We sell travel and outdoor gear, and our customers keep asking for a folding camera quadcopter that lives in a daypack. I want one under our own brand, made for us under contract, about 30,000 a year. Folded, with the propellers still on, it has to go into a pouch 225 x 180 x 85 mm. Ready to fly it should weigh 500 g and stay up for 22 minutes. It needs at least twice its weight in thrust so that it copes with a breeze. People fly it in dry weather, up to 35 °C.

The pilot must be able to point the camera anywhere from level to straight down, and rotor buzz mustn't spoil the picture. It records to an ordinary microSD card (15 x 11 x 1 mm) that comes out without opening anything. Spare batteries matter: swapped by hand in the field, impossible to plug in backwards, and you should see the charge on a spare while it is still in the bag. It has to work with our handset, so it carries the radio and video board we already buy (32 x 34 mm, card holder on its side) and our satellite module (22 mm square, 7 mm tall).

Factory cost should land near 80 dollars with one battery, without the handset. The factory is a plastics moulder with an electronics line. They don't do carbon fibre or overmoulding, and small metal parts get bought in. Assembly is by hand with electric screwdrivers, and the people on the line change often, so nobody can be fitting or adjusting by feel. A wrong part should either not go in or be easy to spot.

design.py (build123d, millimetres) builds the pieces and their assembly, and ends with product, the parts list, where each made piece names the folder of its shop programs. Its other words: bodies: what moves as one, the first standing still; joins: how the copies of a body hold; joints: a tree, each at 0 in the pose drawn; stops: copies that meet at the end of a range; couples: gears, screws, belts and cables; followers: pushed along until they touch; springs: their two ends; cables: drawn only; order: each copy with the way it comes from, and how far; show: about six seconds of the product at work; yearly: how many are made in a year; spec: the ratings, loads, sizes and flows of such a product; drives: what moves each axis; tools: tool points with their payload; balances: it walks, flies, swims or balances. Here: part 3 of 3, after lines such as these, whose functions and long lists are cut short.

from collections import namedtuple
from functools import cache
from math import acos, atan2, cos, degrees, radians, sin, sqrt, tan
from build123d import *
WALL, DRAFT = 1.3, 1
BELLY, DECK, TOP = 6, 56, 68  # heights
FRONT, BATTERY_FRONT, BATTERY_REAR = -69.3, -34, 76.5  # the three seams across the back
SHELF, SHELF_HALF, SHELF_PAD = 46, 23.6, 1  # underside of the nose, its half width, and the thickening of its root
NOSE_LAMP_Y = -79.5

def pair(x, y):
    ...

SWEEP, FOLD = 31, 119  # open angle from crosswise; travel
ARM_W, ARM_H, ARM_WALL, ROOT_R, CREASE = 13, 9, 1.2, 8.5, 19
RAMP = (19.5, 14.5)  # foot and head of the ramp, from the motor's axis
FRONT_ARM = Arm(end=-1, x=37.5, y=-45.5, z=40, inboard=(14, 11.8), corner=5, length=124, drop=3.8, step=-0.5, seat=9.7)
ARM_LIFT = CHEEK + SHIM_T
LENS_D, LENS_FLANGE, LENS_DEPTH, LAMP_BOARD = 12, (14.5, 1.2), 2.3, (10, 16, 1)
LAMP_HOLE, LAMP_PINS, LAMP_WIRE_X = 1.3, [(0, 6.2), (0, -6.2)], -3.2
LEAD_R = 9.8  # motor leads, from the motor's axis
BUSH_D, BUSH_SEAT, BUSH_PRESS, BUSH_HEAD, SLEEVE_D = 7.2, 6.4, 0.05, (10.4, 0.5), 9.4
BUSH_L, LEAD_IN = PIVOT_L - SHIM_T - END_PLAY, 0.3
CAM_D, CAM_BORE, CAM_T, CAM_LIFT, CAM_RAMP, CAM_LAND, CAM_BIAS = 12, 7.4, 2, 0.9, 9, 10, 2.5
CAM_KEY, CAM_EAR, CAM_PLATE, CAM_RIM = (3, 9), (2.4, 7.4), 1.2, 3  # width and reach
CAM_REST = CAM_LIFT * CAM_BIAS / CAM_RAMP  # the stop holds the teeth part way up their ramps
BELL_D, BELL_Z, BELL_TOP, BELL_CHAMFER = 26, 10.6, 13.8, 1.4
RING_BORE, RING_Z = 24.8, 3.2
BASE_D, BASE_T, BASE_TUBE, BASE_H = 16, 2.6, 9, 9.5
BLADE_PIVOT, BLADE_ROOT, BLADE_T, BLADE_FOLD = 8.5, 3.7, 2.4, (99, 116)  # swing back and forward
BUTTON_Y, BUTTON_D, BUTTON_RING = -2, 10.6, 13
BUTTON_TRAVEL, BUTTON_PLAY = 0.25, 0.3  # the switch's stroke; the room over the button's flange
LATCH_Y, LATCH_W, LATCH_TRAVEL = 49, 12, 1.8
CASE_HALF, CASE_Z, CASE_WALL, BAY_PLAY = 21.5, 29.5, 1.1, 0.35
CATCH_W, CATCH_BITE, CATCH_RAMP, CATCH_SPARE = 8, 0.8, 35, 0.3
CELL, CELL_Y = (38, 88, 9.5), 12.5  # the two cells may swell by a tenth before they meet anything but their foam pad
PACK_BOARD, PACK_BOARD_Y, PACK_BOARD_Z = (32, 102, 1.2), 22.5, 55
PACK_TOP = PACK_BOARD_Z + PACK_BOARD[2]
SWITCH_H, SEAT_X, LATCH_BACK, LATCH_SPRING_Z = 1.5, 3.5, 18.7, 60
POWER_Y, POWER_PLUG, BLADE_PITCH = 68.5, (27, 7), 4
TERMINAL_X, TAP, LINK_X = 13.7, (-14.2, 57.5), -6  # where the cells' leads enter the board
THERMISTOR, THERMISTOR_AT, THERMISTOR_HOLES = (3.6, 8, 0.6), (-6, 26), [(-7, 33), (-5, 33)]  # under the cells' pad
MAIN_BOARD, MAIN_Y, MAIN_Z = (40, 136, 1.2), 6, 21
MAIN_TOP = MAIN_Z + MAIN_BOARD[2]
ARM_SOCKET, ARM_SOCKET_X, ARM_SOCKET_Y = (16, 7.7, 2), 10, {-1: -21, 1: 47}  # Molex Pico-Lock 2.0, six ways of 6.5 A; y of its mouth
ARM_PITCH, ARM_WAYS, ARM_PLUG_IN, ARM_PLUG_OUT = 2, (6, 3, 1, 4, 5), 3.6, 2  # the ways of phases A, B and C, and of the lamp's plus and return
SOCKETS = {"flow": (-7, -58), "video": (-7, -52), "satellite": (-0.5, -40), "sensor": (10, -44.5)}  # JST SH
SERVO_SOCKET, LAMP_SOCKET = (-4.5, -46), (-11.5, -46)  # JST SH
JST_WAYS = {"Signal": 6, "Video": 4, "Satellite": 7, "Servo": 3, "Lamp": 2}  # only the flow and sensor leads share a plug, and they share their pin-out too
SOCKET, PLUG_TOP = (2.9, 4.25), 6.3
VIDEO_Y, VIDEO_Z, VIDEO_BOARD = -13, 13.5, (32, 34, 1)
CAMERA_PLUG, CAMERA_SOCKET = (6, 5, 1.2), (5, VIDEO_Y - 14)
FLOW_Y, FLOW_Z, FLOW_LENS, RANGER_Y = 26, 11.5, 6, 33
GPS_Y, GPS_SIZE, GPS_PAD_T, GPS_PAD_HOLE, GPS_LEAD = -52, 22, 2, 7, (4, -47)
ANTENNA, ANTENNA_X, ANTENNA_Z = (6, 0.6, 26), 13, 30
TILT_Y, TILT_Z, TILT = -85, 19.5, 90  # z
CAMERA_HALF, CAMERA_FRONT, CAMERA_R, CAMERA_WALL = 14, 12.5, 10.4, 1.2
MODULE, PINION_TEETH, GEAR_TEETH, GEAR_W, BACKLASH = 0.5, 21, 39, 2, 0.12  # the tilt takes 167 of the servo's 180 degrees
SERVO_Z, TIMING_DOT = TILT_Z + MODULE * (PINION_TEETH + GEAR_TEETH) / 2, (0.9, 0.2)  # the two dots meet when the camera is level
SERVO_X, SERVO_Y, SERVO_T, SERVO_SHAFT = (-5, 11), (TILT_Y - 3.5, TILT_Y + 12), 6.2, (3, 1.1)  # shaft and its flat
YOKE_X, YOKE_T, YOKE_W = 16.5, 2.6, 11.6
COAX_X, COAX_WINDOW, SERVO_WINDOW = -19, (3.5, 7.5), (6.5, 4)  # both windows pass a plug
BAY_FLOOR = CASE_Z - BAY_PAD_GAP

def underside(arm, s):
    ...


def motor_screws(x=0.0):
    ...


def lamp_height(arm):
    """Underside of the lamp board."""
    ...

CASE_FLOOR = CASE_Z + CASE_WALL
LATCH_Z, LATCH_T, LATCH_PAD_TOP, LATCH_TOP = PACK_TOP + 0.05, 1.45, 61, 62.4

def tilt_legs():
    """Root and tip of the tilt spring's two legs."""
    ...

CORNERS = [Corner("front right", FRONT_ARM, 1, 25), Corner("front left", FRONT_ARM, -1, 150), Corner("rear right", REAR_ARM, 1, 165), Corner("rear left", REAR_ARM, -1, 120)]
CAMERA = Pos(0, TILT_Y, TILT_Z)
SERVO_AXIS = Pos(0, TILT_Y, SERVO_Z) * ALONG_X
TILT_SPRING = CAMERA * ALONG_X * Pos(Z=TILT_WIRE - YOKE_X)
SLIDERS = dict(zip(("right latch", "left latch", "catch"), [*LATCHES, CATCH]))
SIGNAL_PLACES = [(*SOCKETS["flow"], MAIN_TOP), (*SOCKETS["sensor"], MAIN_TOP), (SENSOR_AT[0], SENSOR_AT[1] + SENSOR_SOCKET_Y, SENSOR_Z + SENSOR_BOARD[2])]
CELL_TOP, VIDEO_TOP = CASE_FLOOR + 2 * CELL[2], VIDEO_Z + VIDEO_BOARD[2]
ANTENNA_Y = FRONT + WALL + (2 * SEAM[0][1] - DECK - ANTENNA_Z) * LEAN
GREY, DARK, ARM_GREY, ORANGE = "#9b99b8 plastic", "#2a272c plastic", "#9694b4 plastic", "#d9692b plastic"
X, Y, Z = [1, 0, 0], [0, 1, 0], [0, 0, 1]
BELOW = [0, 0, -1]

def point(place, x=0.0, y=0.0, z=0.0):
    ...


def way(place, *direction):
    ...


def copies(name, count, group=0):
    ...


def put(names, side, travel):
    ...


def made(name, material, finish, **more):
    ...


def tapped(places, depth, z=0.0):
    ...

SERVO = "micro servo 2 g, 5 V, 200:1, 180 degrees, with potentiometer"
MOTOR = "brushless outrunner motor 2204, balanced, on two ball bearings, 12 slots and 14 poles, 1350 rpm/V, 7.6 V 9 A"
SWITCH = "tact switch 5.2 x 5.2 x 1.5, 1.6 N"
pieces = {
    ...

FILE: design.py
    **made("Main board", "FR4", "green"), **made("Battery board", "FR4", "green"), **made("Sensor board", "FR4", "green"), **made("Lamp board", "FR4", "white"),
    "Stator": {"bought": MOTOR, "material": "electrical steel M270-35A", "finish": "copper", "grams": 13.5, "threads": tapped(motor_screws(), BASE_T)},
    "Motor bell": {"bought": MOTOR, "material": "aluminium", "finish": "aluminium", "grams": 10.5, "threads": tapped(pair(BLADE_PIVOT, 0), BELL_TOP - BELL_Z, BELL_Z)},
    "Pivot shim": {"bought": "shim washer DIN 988, 5 x 10 x 0.3", "material": "steel", "finish": "steel"},
    "Blade mark": {"bought": "self-adhesive dot 8 x 0.2, orange", "material": "PET", "finish": ORANGE, "grams": 0.01},
    "Thermistor": {"bought": "film NTC thermistor 10k with leads", "material": "PET", "finish": "#c98a2b plastic", "grams": 0.05},
    "Cell": {"bought": "lithium polymer pouch cell 953888, 3.8 V 3400 mAh, 15 C", "material": "lithium polymer", "finish": "aluminium", "grams": 68},
    "Power plug": {"bought": "battery blade plug, 6 ways, 4 mm pitch, 15 A a blade", "material": "PA6", "finish": "black plastic", "grams": 3},
    "Power socket": {"bought": "battery blade socket with long tails, 6 ways, 4 mm pitch, 15 A a blade", "material": "PA6", "finish": "black plastic", "grams": 4.5},
    "Switch body": {"bought": SWITCH, "material": "PA6", "finish": "steel", "grams": 0.1},
    "Switch plunger": {"bought": SWITCH, "material": "brass", "finish": "brass", "grams": 0.02},
    "Damper": {"bought": "silicone gimbal damper ball 6.4, hollow, 20 Shore A", "material": "silicone", "finish": "black rubber"},
    **{f"{name} socket": {"bought": f"JST SH socket BM0{ways}B-SRSS-TB", "material": "PA6", "finish": "white plastic", "grams": 0.15} for name, ways in JST_WAYS.items()},
    **{f"{name} plug": {"bought": f"JST SH plug SHR-0{ways}V-S-B", "material": "PBT-GF30", "finish": "white plastic", "grams": 0.1} for name, ways in JST_WAYS.items()},
    "Arm socket": {"bought": "Molex Pico-Lock 2.0 header 205338-0006, 6.5 A a way", "material": "PA6", "finish": "black plastic", "grams": 0.35},
    "Arm plug": {"bought": "Molex Pico-Lock 2.0 housing, 6 ways, 6.5 A a way", "material": "PBT-GF30", "finish": "black plastic", "grams": 0.25},
    "Camera plug": {"bought": "micro-coaxial plug 6 x 1.2, on the camera module's lead", "material": "PA6", "finish": "steel", "grams": 0.05},
    "Thermal pad": {"bought": "thermal pad 18 x 18 x 1", "material": "silicone", "finish": "pink rubber"},
    "Video module": {"bought": "5 GHz video and 2.4 GHz control radio module with push-push microSD holder, 5 V 2 W", "material": "FR4", "finish": "dark blue plastic", "grams": 7},
    "Flow module": {"bought": "optical flow and infrared range sensor module, 3.3 V 0.1 W", "material": "FR4", "finish": "black plastic", "grams": 1.5},
    "Satellite module": {"bought": "GNSS module with 18 mm patch and compass, 5 V 0.2 W", "material": "ceramic", "finish": "#d9b99b plastic", "grams": 8},
    "Antenna": {"bought": "adhesive dual-band antenna 6 x 26", "material": "FR4", "finish": "black plastic", "grams": 0.4},
    "Servo case": {"bought": SERVO, "material": "ABS", "finish": "black plastic", "grams": 2},
    "Servo output": {"bought": SERVO, "material": "acetal (POM)", "finish": "white plastic", "grams": 0.2},
    "Camera module": {"bought": "camera module 14 x 17 with M7 lens, 3.3 V 0.4 W", "material": "FR4", "finish": "black plastic", "grams": 2.5},
    "Camera window": {"bought": "coated glass disc 10 x 0.7", "material": "glass", "finish": "clear"},
    **{name: {"bought": "TAPPING 2x16"} for name in ("Pivot screw", "Nose screw")},
    **{name: {"bought": "TAPPING 2x8"} for name in ("Tail screw", "Panel screw", "Bay screw", "Main board screw", "Battery board screw")},
    **{name: {"bought": "TAPPING 1.7x5"} for name in ("Cover screw", "Servo screw", "Gear screw")},
    "Module screw": {"bought": "TAPPING 2x5"}, "Motor screw": {"bought": "ISO7045 M2x4"}, "Hub screw": {"bought": "ISO7045 M2x8"},
}

bodies = {
    "frame": ["Lower shell-1"],
    "battery": ["Battery lid-1", "Battery case-1", *copies("Cell", 2), "Cell pad-1", "Thermistor-1", "Battery board-1", "Power socket-1", "Switch body-1", "Light guide-1",
                *copies("Battery board screw", 4), *copies("Latch spring", 3)],
    "right latch": ["Latch-1"], "left latch": ["Latch-2"], "catch": ["Catch-1"], "button": ["Button-1"], "plunger": ["Switch plunger-1"],
    "camera": ["Camera shell-1", "Camera gear-1", "Camera module-1", "Camera window-1", "Gear screw-1"],
    "servo output": ["Servo output-1", "Pinion-1"],
}
MAIN_SOCKETS = [*copies("Signal socket", 2), "Video socket-1", "Satellite socket-1", "Servo socket-1", "Lamp socket-1", *copies("Arm socket", 4)]

joins = [
    *[[name, "Nose cap-1", "glue"] for name in copies("Nose window", 2)],
    *[[name, "Lower shell-1", "glue"] for name in (*copies("Belly pad", 2), *copies("Antenna", 2), "Lamp board-5")],
    ["Battery lid-1", "Battery case-1", "weld"],  # ultrasonic
    ["Cell-1", "Battery case-1", "glue"], ["Cell-2", "Cell-1", "glue"], ["Cell pad-1", "Cell-2", "glue"], ["Cell pad-1", "Battery board-1", "glue"],  # adhesive tape
    ["Thermistor-1", "Cell-2", "glue"], ["Bay pad-1", "Battery bay-1", "glue"],
    ["Sensor pad-1", "Main board-1", "glue"], ["Sensor weight-1", "Sensor pad-1", "glue"], ["Sensor board-1", "Sensor weight-1", "glue"],
    ["Power socket-1", "Battery case-1", "glue"], ["Light guide-1", "Battery lid-1", "glue"],
    ["Switch body-1", "Battery board-1", "solder"], ["Power socket-1", "Battery board-1", "solder"], ["Signal socket-3", "Sensor board-1", "solder"],
    *[[name, "Main board-1", "solder"] for name in ("Power plug-1", *MAIN_SOCKETS)],
    *[[name.replace("socket", "plug"), name, "press"] for name in (*MAIN_SOCKETS, "Signal socket-3")], ["Camera plug-1", "Video module-1", "press"],
    ["Thermal pad-1", "Heat spreader-1", "glue"],  # it sticks by its own tack
    ["Satellite pad-1", "Upper shell-1", "glue"], ["Satellite module-1", "Satellite pad-1", "glue"],
    *[[name, "Upper shell-1", "glue"] for name in copies("Blade mark", 2)],
    *[[name, host, "snap"] for name in copies("Damper", 4) for host in ("Lower shell-1", "Cradle-1")],
    *[[name, "Cradle-1", "glue"] for name in ("Trunnion-1", "Lead trunnion-1")],
    ["Pinion-1", "Servo output-1", "press"],  # the flat carries the torque, and the yoke keeps the pinion on
    ["Camera window-1", "Camera shell-1", "glue"], ["Camera module-1", "Camera shell-1", "glue"],
]
joints = [
    {"name": "tilt", "type": "hinge", "on": "frame", "moves": "camera", "at": point(CAMERA), "axis": X, "range": [0, TILT]},
    {"name": "servo", "type": "hinge", "on": "frame", "moves": "servo output", "at": point(SERVO_AXIS), "axis": X},
    {"name": "battery", "type": "slide", "on": "frame", "moves": "battery", "at": [0, CELL_Y, DECK], "axis": Z, "range": [0, 40], "comes_out": True,
     "after": {"right latch": LATCH_TRAVEL, "left latch": LATCH_TRAVEL}, "holds_by": ["Latch-1", "Upper shell-1"]},
    *[{"name": name, "type": "slide", "on": "battery", "moves": name, "at": point(place, LATCH_BACK, 0, LATCH_Z), "axis": way(place, -1, 0, 0),
       "range": [-CATCH_SPARE if name == "catch" else 0, LATCH_TRAVEL]} for name, place in SLIDERS.items()],
    {"name": "button", "type": "slide", "on": "battery", "moves": "button", "at": [0, BUTTON_Y, TOP], "axis": BELOW, "range": [-BUTTON_PLAY, BUTTON_TRAVEL],
     "holds_by": ["Switch plunger-1", "Switch body-1"]},  # it lies on the plunger, which the switch's dome holds up
    {"name": "switch", "type": "slide", "on": "battery", "moves": "plunger", "at": [0, BUTTON_Y, PACK_TOP], "axis": BELOW, "range": [0, BUTTON_TRAVEL]},
]
stops = [{"joint": "battery", "at": 0, "between": ["Battery lid-1", "Upper shell-1"]},
         {"joint": "button", "at": -BUTTON_PLAY, "between": ["Button-1", "Battery lid-1"]}, {"joint": "switch", "at": BUTTON_TRAVEL, "between": ["Switch plunger-1", "Switch body-1"]},
         *[{"joint": name, "at": at, "between": [latch, "Battery lid-1"]} for name, latch in (("right latch", "Latch-1"), ("left latch", "Latch-2")) for at in (0, LATCH_TRAVEL)],
         *[{"joint": "catch", "at": at, "between": ["Catch-1", "Battery lid-1"]} for at in (-CATCH_SPARE, LATCH_TRAVEL)]]
springs = [{"copy": f"Latch spring-{k + 1}", "from": ["battery", point(place, SEAT_X, 0, LATCH_SPRING_Z)], "to": [name, point(place, LATCH_BACK, 0, LATCH_SPRING_Z)]}
           for k, (name, place) in enumerate(SLIDERS.items())]
springs.append({"copy": "Tilt spring-1", "from": ["frame", point(TILT_SPRING, *tilt_legs()[0][1])], "to": ["camera", point(TILT_SPRING, *tilt_legs()[1][1])]})
# The servo gives 0.0085 N m running and 0.017 N m stalled; the gears give 39/21 of that, less their friction.
drives = [{"joint": "tilt", "by": ["Servo case-1", "Servo output-1"], "rated": 0.014, "peak": 0.028, "speed": 32}]
followers = [{"joint": "switch", "between": ["Switch plunger-1", "Button-1"], "toward": -1},  # the switch's dome pushes the plunger up
             {"joint": "catch", "between": ["Catch-1", "Upper shell-1", "Front panel-1"], "toward": -1}]
arm_groups, stowed, folded, running = [], {}, {}, {}

for k, c in enumerate(CORNERS):
    n, kind = k + 1, "Front" if c.arm is FRONT_ARM else "Rear"
    arm, cover = f"{kind} arm-{k % 2 + 1}", f"{kind} arm cover-{k % 2 + 1}"
    blades = copies("Blade CCW" if c.turn > 0 else "Blade CW", 2, k // 2)
    stator, bell, bush, cam, spring = (f"{name}-{n}" for name in ("Stator", "Motor bell", "Hinge bush", "Sliding cam", "Hinge spring"))
    bodies[f"{c.name} arm"] = [arm, cover, f"Lamp lens-{n}", f"Lamp board-{n}", f"Arm cam-{n}", bush, spring, stator, *copies("Motor screw", 4, k), *copies("Cover screw", 3, k)]
    bodies[f"{c.name} cam"] = [cam]
    bodies[f"{c.name} rotor"] = [bell, f"Hub plate-{n}", f"Hub cap-{n}", *copies("Hub screw", 2, k)]
    joins.append([bush, arm, "press"])
    joins += [[name, host, "glue"] for host, names in ((stator, copies("Motor screw", 4, k)), (bell, copies("Hub screw", 2, k))) for name in names]  # thread locker

    # Before an arm is folded, its two blades are laid back along it, leaning a little away from the fuselage.
    trail = c.heading + 180 + c.turn * (5 if c.arm is FRONT_ARM else 16)
    first = (trail - 90 - c.blades + 90) % 360 < 180
    stow = {f"{c.name} rotor": c.turn * ((trail - c.blades) % 180 - 90), f"{c.name} blade 1": 90 if first else -90, f"{c.name} blade 2": -90 if first else 90}
    stowed |= stow
    folded[f"{c.name} fold"], running[f"{c.name} rotor"] = FOLD, 3600
    joints += [
        {"name": f"{c.name} fold", "type": "hinge", "on": "frame", "moves": f"{c.name} arm", "at": point(c.root, z=ARM_H / 2), "axis": [0, 0, c.turn], "range": [0, FOLD],
         "after": stow, "holds_by": [cam, f"Arm cam-{n}"]},
        {"name": f"{c.name} cam", "type": "slide", "on": "frame", "moves": f"{c.name} cam", "at": point(c.cam), "axis": Z, "range": [-CAM_REST, CAM_LIFT]},
        {"name": f"{c.name} rotor", "type": "hinge", "on": f"{c.name} arm", "moves": f"{c.name} rotor", "at": point(c.motor, z=BASE_H / 2), "axis": [0, 0, c.turn]},
    ]
    for b, (blade, place) in enumerate(zip(blades, c.blade)):  # they swing freely, and the rotor's spin flings them straight
        bodies[f"{c.name} blade {b + 1}"] = [blade]
        joints.append({"name": f"{c.name} blade {b + 1}", "type": "hinge", "on": f"{c.name} rotor", "moves": f"{c.name} blade {b + 1}", "at": point(place), "axis": Z,
                       "range": [-BLADE_FOLD[c.turn < 0], BLADE_FOLD[c.turn > 0]]})
    stops += [{"joint": f"{c.name} fold", "at": at, "between": [arm, "Lower shell-1"]} for at in (0, FOLD)]
    followers.append({"joint": f"{c.name} cam", "between": [cam, f"Arm cam-{n}"], "toward": -1})
    springs.append({"copy": spring, "from": [f"{c.name} arm", point(c.root, z=BUSH_L - BUSH_HEAD[1])], "to": [f"{c.name} cam", point(c.cam, z=CAM_PLATE)]})
    # 1350 rpm/V is 7.1 mN m/A: 0.04 N m at 6 A, 0.06 N m at 9 A. With the propeller on: 5,200 rpm and 1.4 N in hover, 8,000 rpm and 3.2 N at full throttle.
    drives.append({"joint": f"{c.name} rotor", "by": [stator, bell], "rated": 0.04, "peak": 0.06, "speed": 8000 * 6})
    # The motor's crimped leads pass the slot in the pod, and are then clicked into the arm's plug.
    # The cams' ramps, the sliding cam's ears and the bush's bore and head get a PTFE-filled silicone grease, which ABS and acetal bear.
    arm_groups.append({"group": f"{c.name} arm", "steps": [
        {"put": [arm]}, put([stator, bell], Z, 12), put(copies("Motor screw", 4, k), BELOW, 20), put(f"Lamp board-{n}", BELOW, 10), put(f"Lamp lens-{n}", BELOW, 10),
        put(cover, BELOW, 15), put(copies("Cover screw", 3, k), BELOW, 12), put(f"Arm cam-{n}", Z, 8), put(cam, Z, 8), put(spring, Z, 10), put(bush, Z, 22)]})

ALL_BLADES = copies("Blade CCW", 4) + copies("Blade CW", 4)
order = [
    *arm_groups,
    {"group": "camera", "steps": [{"put": ["Camera shell-1"]}, put("Camera window-1", [0, -1, 0], 6), put("Camera module-1", X, 25), put("Camera gear-1", X, 8), put("Gear screw-1", X, 10)]},
    {"group": "servo", "steps": [{"put": ["Servo case-1", "Servo output-1"]}, put("Pinion-1", X, 8)]},
    # The camera's plug is led out through its shell, the spring and the yoke, and the wide trunnion is slipped over it.
    {"group": "sprung camera", "steps": [{"put": ["@camera"]}, put("Tilt spring-1", [-1, 0, 0], 8)]},
    {"group": "cradle", "steps": [{"put": ["Cradle-1"]}, put(copies("Damper", 4), Z, 8), put("@servo", BELOW, 30), put(copies("Servo screw", 2), BELOW, 25), put("@sprung camera", BELOW, 25),
                                  put("Trunnion-1", X, 15), put("Lead trunnion-1", [-1, 0, 0], 15)]},
    {"group": "nose", "steps": [{"put": ["Nose cap-1"]}, put(copies("Nose window", 2), BELOW, 12)]},
    {"group": "sensor", "steps": [{"put": ["Sensor board-1"]}, put("Signal socket-3", Z, 8), put("Signal plug-3", Z, 8), put("Sensor weight-1", BELOW, 8), put("Sensor pad-1", BELOW, 8)]},
    {"group": "main board", "steps": [{"put": ["Main board-1"]}, put(["Power plug-1", *MAIN_SOCKETS], Z, 8), put("@sensor", Z, 10), put("Signal plug-2", Z, 8)]},
    {"group": "upper shell", "steps": [{"put": ["Upper shell-1"]}, put(copies("Blade mark", 2), Z, 5), put("Satellite pad-1", Z, 10), put("Satellite module-1", Z, 10), put(["Front panel-1", "Tail cap-1"], Z, 15),
                                       put("Battery bay-1", BELOW, 40), put(copies("Bay screw", 4) + copies("Panel screw", 2), BELOW, 40), put("Bay pad-1", Z, 45)]},
    {"group": "battery board", "steps": [{"put": ["Battery board-1"]}, put(["Switch body-1", "Switch plunger-1"], Z, 5), put("Power socket-1", BELOW, 8)]},
    {"group": "cells", "steps": [{"put": ["Cell-1"]}, put("Cell-2", Z, 10), put("Thermistor-1", Z, 5), put("Cell pad-1", Z, 10)]},
    # The pack is built up in its lid. The cells' leads are soldered to the board's underside, from the open sides, before the case goes over it all.
    {"group": "battery", "steps": [{"put": ["Battery lid-1"]}, put(["Button-1", "Light guide-1"], BELOW, 15), put(copies("Latch spring", 3), BELOW, 10),
                                   put([*copies("Latch", 2), "Catch-1"], BELOW, 12), put("@battery board", BELOW, 10), put(copies("Battery board screw", 4), BELOW, 10),
                                   put("@cells", BELOW, 30), put("Battery case-1", BELOW, 30)]},
    {"group": "aircraft", "steps": [
        {"put": ["Lower shell-1"]},
        put(copies("Belly pad", 2), BELOW, 5),
        *[{"put": [name], "path": [[0, 3, 0], [0, 0, 40]]} for name in copies("Antenna", 2)],
        put(["Heat spreader-1", "Flow module-1"], Z, 50), put("Thermal pad-1", Z, 50), put("Video module-1", Z, 50), put(copies("Module screw", 6), Z, 50),
        # The dampers are pulled through the open shelf, and the camera is plugged in before the main board covers its socket.
        put("@cradle", BELOW, 45), {"put": ["Camera plug-1"], "path": [[0, -6, 0], [0, 0, 45]]},
        put("Lamp board-5", Z, 10), put("@nose", Z, 20), put(copies("Nose screw", 2), BELOW, 45),
        put("@main board", Z, 40), put(copies("Main board screw", 6), Z, 40), put(["Signal plug-1", "Video plug-1", "Servo plug-1", "Lamp plug-1"], Z, 35),
        put(copies("Pivot", 4), Z, 15), put(["Shoulder tie-1", *copies("Pivot shim", 2)], Z, 22),
        *[put(f"@{c.name} arm", Z, 22) for c in CORNERS],
        *[{"put": [f"Arm plug-{k + 1}"], "path": [[0, (ARM_PLUG_IN + 0.2) * c.arm.end, 0], [0, 0, 35]]} for k, c in enumerate(CORNERS)], put("Satellite plug-1", Z, 35),
        # The hull is closed with the arms open on their stops: the flares of the slots turn the sliding cams up their ramps.
        put("@upper shell", Z, 50), put(copies("Pivot screw", 4) + copies("Tail screw", 2), BELOW, 50),
        put(copies("Hub plate", 4), Z, 10), put(ALL_BLADES, Z, 8), put(copies("Hub cap", 4), Z, 8), put(copies("Hub screw", 8), Z, 12),
    ]},
    {"put": ["@battery"]},
    {**put("@aircraft", BELOW, 40), "aside": {"Latch-1": [-LATCH_TRAVEL, 0, 0], "Latch-2": [LATCH_TRAVEL, 0, 0], "Catch-1": [0, LATCH_TRAVEL, 0]}},
]


#   7.6 V, 8 A in hover and 25 A at full throttle: two cells in series > 18 AWG PTFE leads > battery board (30 A fuse, protector that trips at 45 A, balancer, thermistor on
#     the cells, and in the plus line the transistors that the button switches, doubled in parallel: this cuts all drives) > blade socket and plug, 30 A > the main board's inner planes >
#     a 10 A fuse and a bridge for each motor > the arm's plug, 6.5 A a way > three 24 AWG wires to each stator (6.3 A peak).
#     The bridges read back EMF through the same wires; there are no encoders or brakes.
#     The processor reads the cells' thermistor through the plug's data way, and from 55 degrees eases the throttle toward hover.
#   5 V, 2 A, from the main board's converter: video module (video lead), satellite module and compass (satellite lead), tilt servo (servo lead), nose lamp (lamp lead),
#     four arm lamps (two wires each, in the arm's plug); a transistor switches all lamps.
#   3.3 V, 0.25 A, from the main board's regulator: processor, barometer, the four bridge controllers, inertial sensor (sensor lead), flow and range sensor (flow lead).
#   Each antenna has a coaxial lead to the video module. The camera's supply and signals come from that module in a bundle of micro-coaxial cores,
#     drawn as one cable
def lead(d, colour, body, *stations):
    return {"d": d, "finish": f"{colour} rubber", "through": [[body, [round(v, 2) for v in at], list(direction)] for at, direction in stations]}


def ribbon(colours, *stations):
    """Cores side by side, at the 1 mm pitch of a JST SH plug."""
    return [lead(0.6, colour, "frame", *[((x + k - (len(colours) - 1) / 2, y, z), to) for (x, y, z), to in stations]) for k, colour in enumerate(colours)]


ARM_WIRES = [(1.1, "black", 1.85), (1.1, "red", 2.98), (1.1, "yellow", 4.11), (0.5, "white", 4.95), (0.5, "blue", 5.48)]  # across, colour, height in the arm


def arm_wire(c, row):
    """Rows 0 to 2 are the phases, 3 and 4 the lamp's. They lie one above another, on the side toward which the arm folds."""
    arm, side, length, lane = c.arm, c.side, c.arm.length, 3.95 * c.turn
    (d, colour, rise), slope, pole = ARM_WIRES[row], arm.drop / (length - RAMP[0] - CREASE), 1 if row == 3 else -1
    low = rise - arm.drop
    if row < 3:
        across_pod = c.turn * 1.3 * (1 - row)
        path = [((length - LEAD_R, across_pod, arm.seat + RING_Z + 0.2), (0, 0, -1)), ((length - LEAD_R, across_pod, low + 4), (0, 0, -1)), ((length - LEAD_R - 4, across_pod, low), (-1, 0, 0))]
    else:
        back = lamp_height(arm) + LAMP_BOARD[2]
        path = [((length + LAMP_WIRE_X, -0.9 * pole, back), (0, 0, 1)), ((length + LAMP_WIRE_X - 1.8, -0.9 * pole, back + 1.8), (-1, 0, 0)), ((length - 11, lane, back + 1.6 - 0.3 * pole), (-1, 0, 0)), ((length - 17, lane, low), (-1, 0, 0))]
    path += [((length - 22.5, lane, rise + underside(arm, length - 22.5)), (-1, 0, slope)), ((CREASE + 3, lane, rise + underside(arm, CREASE + 3)), (-1, 0, slope)),
             ((13, lane, rise), (-1, 0, 0)), ((6, lane, rise), (-1, 0, 0)), ((0, 5.5 * c.turn, rise), (-1, 0, 0))]
    through = [[f"{c.name} arm", point(c.root, *at), way(c.root, *direction)] for at, direction in path]
    z = arm.z + ARM_LIFT + rise
    stations = [((arm.x - 3.2, arm.y - 4.7 * arm.end, z), (-0.9, 0.43 * arm.end, 0)), ((arm.x - 11, arm.y - 2.2 * arm.end, z), (-1, 0, 0))]
    lanes = [abs(point(c.socket, ARM_PITCH * (3.5 - way))[0]) for way in ARM_WAYS]
    x, (_, back, level), bend = lanes[row], point(c.socket, y=ARM_PLUG_OUT, z=ARM_SOCKET[2] / 2), 3.5
    if arm is FRONT_ARM:  # down in front of the bay, and aft under it
        y, under = arm.y + 2.4 + rise, BAY_FLOOR - CASE_WALL - 1.5
        stations += [((x + bend, y, z), (-1, 0, 0)), ((x, y, z - bend), (0, 0, -1)), ((x, y, under + bend), (0, 0, -1)), ((x, y + bend, under), (0, 1, 0)), ((x, back - 7, under), (0, 1, 0))]
    else:  # up beside the board, and forward on it; the outermost lane turns first
        turn = sorted(lanes, reverse=True).index(x)
        y = back + bend + 1.15 * turn
        stations += [((max(lanes) + bend, y, level), (-1, 0, 0)), *[((x + bend, y, level), (-1, 0, 0)), ((x, y - bend, level), (0, -1, 0))] * (turn > 0)]
    stations.append(((x, back, level), (0, -arm.end, 0)))
    through += [["frame", [round(side * at[0], 2), round(at[1], 2), round(at[2], 2)], [side * to[0], to[1], to[2]]] for at, to in stations]
    return {"d": d, "finish": f"{colour} rubber", "through": through}


def plugged(at):
    return (*at, MAIN_TOP + PLUG_TOP), (0, 0, -1)


def round_the_front(name, y, z, reach):
    """From under the main board, round its front edge and down into a plug."""
    x, over = SOCKETS[name][0], MAIN_TOP + PLUG_TOP + reach
    return [((x, y + 3, z), (0, -1, 0)), ((x, y, z + 3), (0, 0, 1)), ((x, y, over - 3), (0, 0, 1)), ((x, y + 2.5, over), (0, 1, 0)), plugged(SOCKETS[name])]


AHEAD, AFT, DOWN, UPWARD = (0, -1, 0), (0, 1, 0), (0, 0, -1), (0, 0, 1)
CELL_END, NOSE_LAMP_TOP, BOARD_FRONT = CELL_Y + CELL[1] / 2, SHELF + WALL + LAMP_BOARD[2], MAIN_Y - MAIN_BOARD[1] / 2
CELL_JOINT, LINK_R = CASE_FLOOR + CELL[2], 3.8
SENSOR_X, SENSOR_PLUG_Y, SENSOR_PLUG_Z = SIGNAL_PLACES[-1][0], SIGNAL_PLACES[-1][1], SIGNAL_PLACES[-1][2] + PLUG_TOP
SIX_CORES = ("red", "white", "yellow", "green", "blue", "black")
# The satellite lead is long enough to be unplugged with the upper shell lifted.
SERVICE_LOOP = [((*GPS_LEAD, 54), DOWN), ((4, -50, 51), AHEAD), ((4, -57, 51), AHEAD), ((4, -59.5, 48.5), DOWN), ((4, -57, 46), AFT), ((SOCKETS["satellite"][0], -43, 46), AFT), ((*SOCKETS["satellite"], 43), DOWN)]
cables = [
    *[arm_wire(c, row) for c in CORNERS for row in range(len(ARM_WIRES))],
    *ribbon(("black", "white", "yellow", "red"), ((-4, VIDEO_Y - 16.25, VIDEO_TOP + 1.5), AHEAD), *round_the_front("video", BOARD_FRONT - 2, VIDEO_TOP + 1.5, 4.5)),
    *ribbon(SIX_CORES, ((-4, FLOW_Y - 4.25, FLOW_Z + 2.5), AHEAD), ((-4, 8, MAIN_Z - 2.3), AHEAD), ((-5.8, -34, MAIN_Z - 2.3), AHEAD), *round_the_front("flow", BOARD_FRONT - 1, MAIN_Z - 3.3, 2.5)),
    *ribbon(("black", *SIX_CORES), ((*GPS_LEAD, DECK + GPS_PAD_T), DOWN), *SERVICE_LOOP, plugged(SOCKETS["satellite"])),
    *ribbon(SIX_CORES, ((SENSOR_X, SENSOR_PLUG_Y, SENSOR_PLUG_Z), UPWARD), ((SENSOR_X, SENSOR_PLUG_Y + 2.5, SENSOR_PLUG_Z + 2.5), AFT), ((9, -47.5, SENSOR_PLUG_Z + 2.5), AFT),
            ((*SOCKETS["sensor"], SENSOR_PLUG_Z - 0.5), DOWN), plugged(SOCKETS["sensor"])),
    *ribbon(("brown", "red", "orange"), ((0, SERVO_Y[1], SERVO_Z), AFT), ((0, FRONT + 4, SERVO_Z), AFT), ((SERVO_SOCKET[0], SERVO_SOCKET[1] - 4, SERVO_Z), AFT), plugged(SERVO_SOCKET)),
    *ribbon(("white", "blue"), ((0, NOSE_LAMP_Y - LAMP_WIRE_X, NOSE_LAMP_TOP + 0.3), AFT), ((0, FRONT + 2.5, NOSE_LAMP_TOP + 0.3), AFT), ((0, FRONT + 5.5, SHELF - 0.5), DOWN),
            ((-5, -58, 39), (-0.7, 0.7, -0.2)), ((LAMP_SOCKET[0], LAMP_SOCKET[1] - 3, 37), AFT), ((*LAMP_SOCKET, 34), DOWN), plugged(LAMP_SOCKET)),
    *[lead(0.8, "black", "frame", ((x, ANTENNA_Y + 1.2, ANTENNA_Z - 10), DOWN), ((x, ANTENNA_Y + 5, VIDEO_TOP + 1), AFT), ((0.9 * x, -52, VIDEO_TOP + 1), AFT), ((0.78 * x, VIDEO_Y - 15, VIDEO_TOP + 0.4), AFT))
      for x in (ANTENNA_X, -ANTENNA_X)],
    {"d": 1, "finish": "black rubber", "through": [["camera", point(CAMERA, -4.5), [-1, 0, 0]], ["camera", point(CAMERA, -11), [-1, 0, 0]], *lead(
        1, "black", "frame", ((-YOKE_X - YOKE_T - 0.3, TILT_Y, TILT_Z), (-1, 0, 0)), ((-22.8, TILT_Y + 3.4, TILT_Z), AFT), ((-22.5, FRONT - 7, TILT_Z), AFT), ((COAX_X - 0.5, FRONT, TILT_Z), AFT),
        ((-21, -56, 14), AFT), ((-12, -42, 12), (1, 0, 0)), ((-2, -42, 12), (1, 0, 0)), ((CAMERA_SOCKET[0], CAMERA_SOCKET[1] - 4, VIDEO_TOP + 0.9), AFT))["through"]]},
    lead(1.6, "red", "battery", ((TERMINAL_X, CELL_END, CELL_JOINT + CELL[2] / 2), AFT), ((TERMINAL_X, POWER_Y - 6, CELL_JOINT + CELL[2] / 2), AFT), ((TERMINAL_X, POWER_Y, CELL_TOP + 1.25), UPWARD),
         ((TERMINAL_X, POWER_Y, PACK_BOARD_Z), UPWARD)),
    lead(1.6, "black", "battery", ((-TERMINAL_X, CELL_END, CELL_JOINT - 2), AFT), ((-TERMINAL_X, CELL_END + 4.2, CELL_JOINT - 0.2), (0, 1, 1)), ((-TERMINAL_X, POWER_Y, PACK_BOARD_Z), UPWARD)),
    lead(1.2, "grey", "battery", ((LINK_X, CELL_END, CELL_JOINT - LINK_R), AFT), ((LINK_X, CELL_END + LINK_R, CELL_JOINT), UPWARD), ((LINK_X, CELL_END, CELL_JOINT + LINK_R), AHEAD)),
    lead(0.8, "white", "battery", ((LINK_X, CELL_END + LINK_R + 0.6, CELL_JOINT), UPWARD), ((*TAP, PACK_BOARD_Z), UPWARD)),
    *[lead(0.4, "black", "battery", ((x, THERMISTOR_AT[1] + THERMISTOR[1] / 2, CELL_TOP + THERMISTOR[2] / 2), AFT), ((x, y, PACK_BOARD_Z), UPWARD)) for x, y in THERMISTOR_HOLES],
]

product = {
    "name": "Folding camera quadcopter",
    "yearly": 30000,
    "pieces": pieces,
    "bodies": bodies,
    "joins": joins,
    "joints": joints,
    "stops": stops,
    "couples": [{"follows": "servo", "drive": "tilt", "ratio": -GEAR_TEETH / PINION_TEETH, "between": ["Pinion-1", "Camera gear-1"]}],
    "followers": followers,
    "springs": springs,
    "drives": drives,
    "tools": [{"on": "Camera shell-1", "at": point(CAMERA, y=-CAMERA_FRONT), "payload_kg": 0}],
    "balances": True,
    "cables": cables,
    "order": order,
    "show": [
        {"move": stowed, "seconds": 0.5},
        {"move": folded, "seconds": 1.2},
        {"move": dict.fromkeys(folded, 0), "seconds": 1.2},
        {"move": dict.fromkeys(stowed, 0), "seconds": 0.5},
        {"light": True, "move": {**dict.fromkeys(running, 1800), "tilt": TILT}, "seconds": 1.6, "steady": True},
        {"move": {**running, "tilt": 0}, "seconds": 1.6, "steady": True},
    ],
    "spec": {"grams": 500, "volts": 7.6, "watts": 60, "run_hours": 0.37},
}
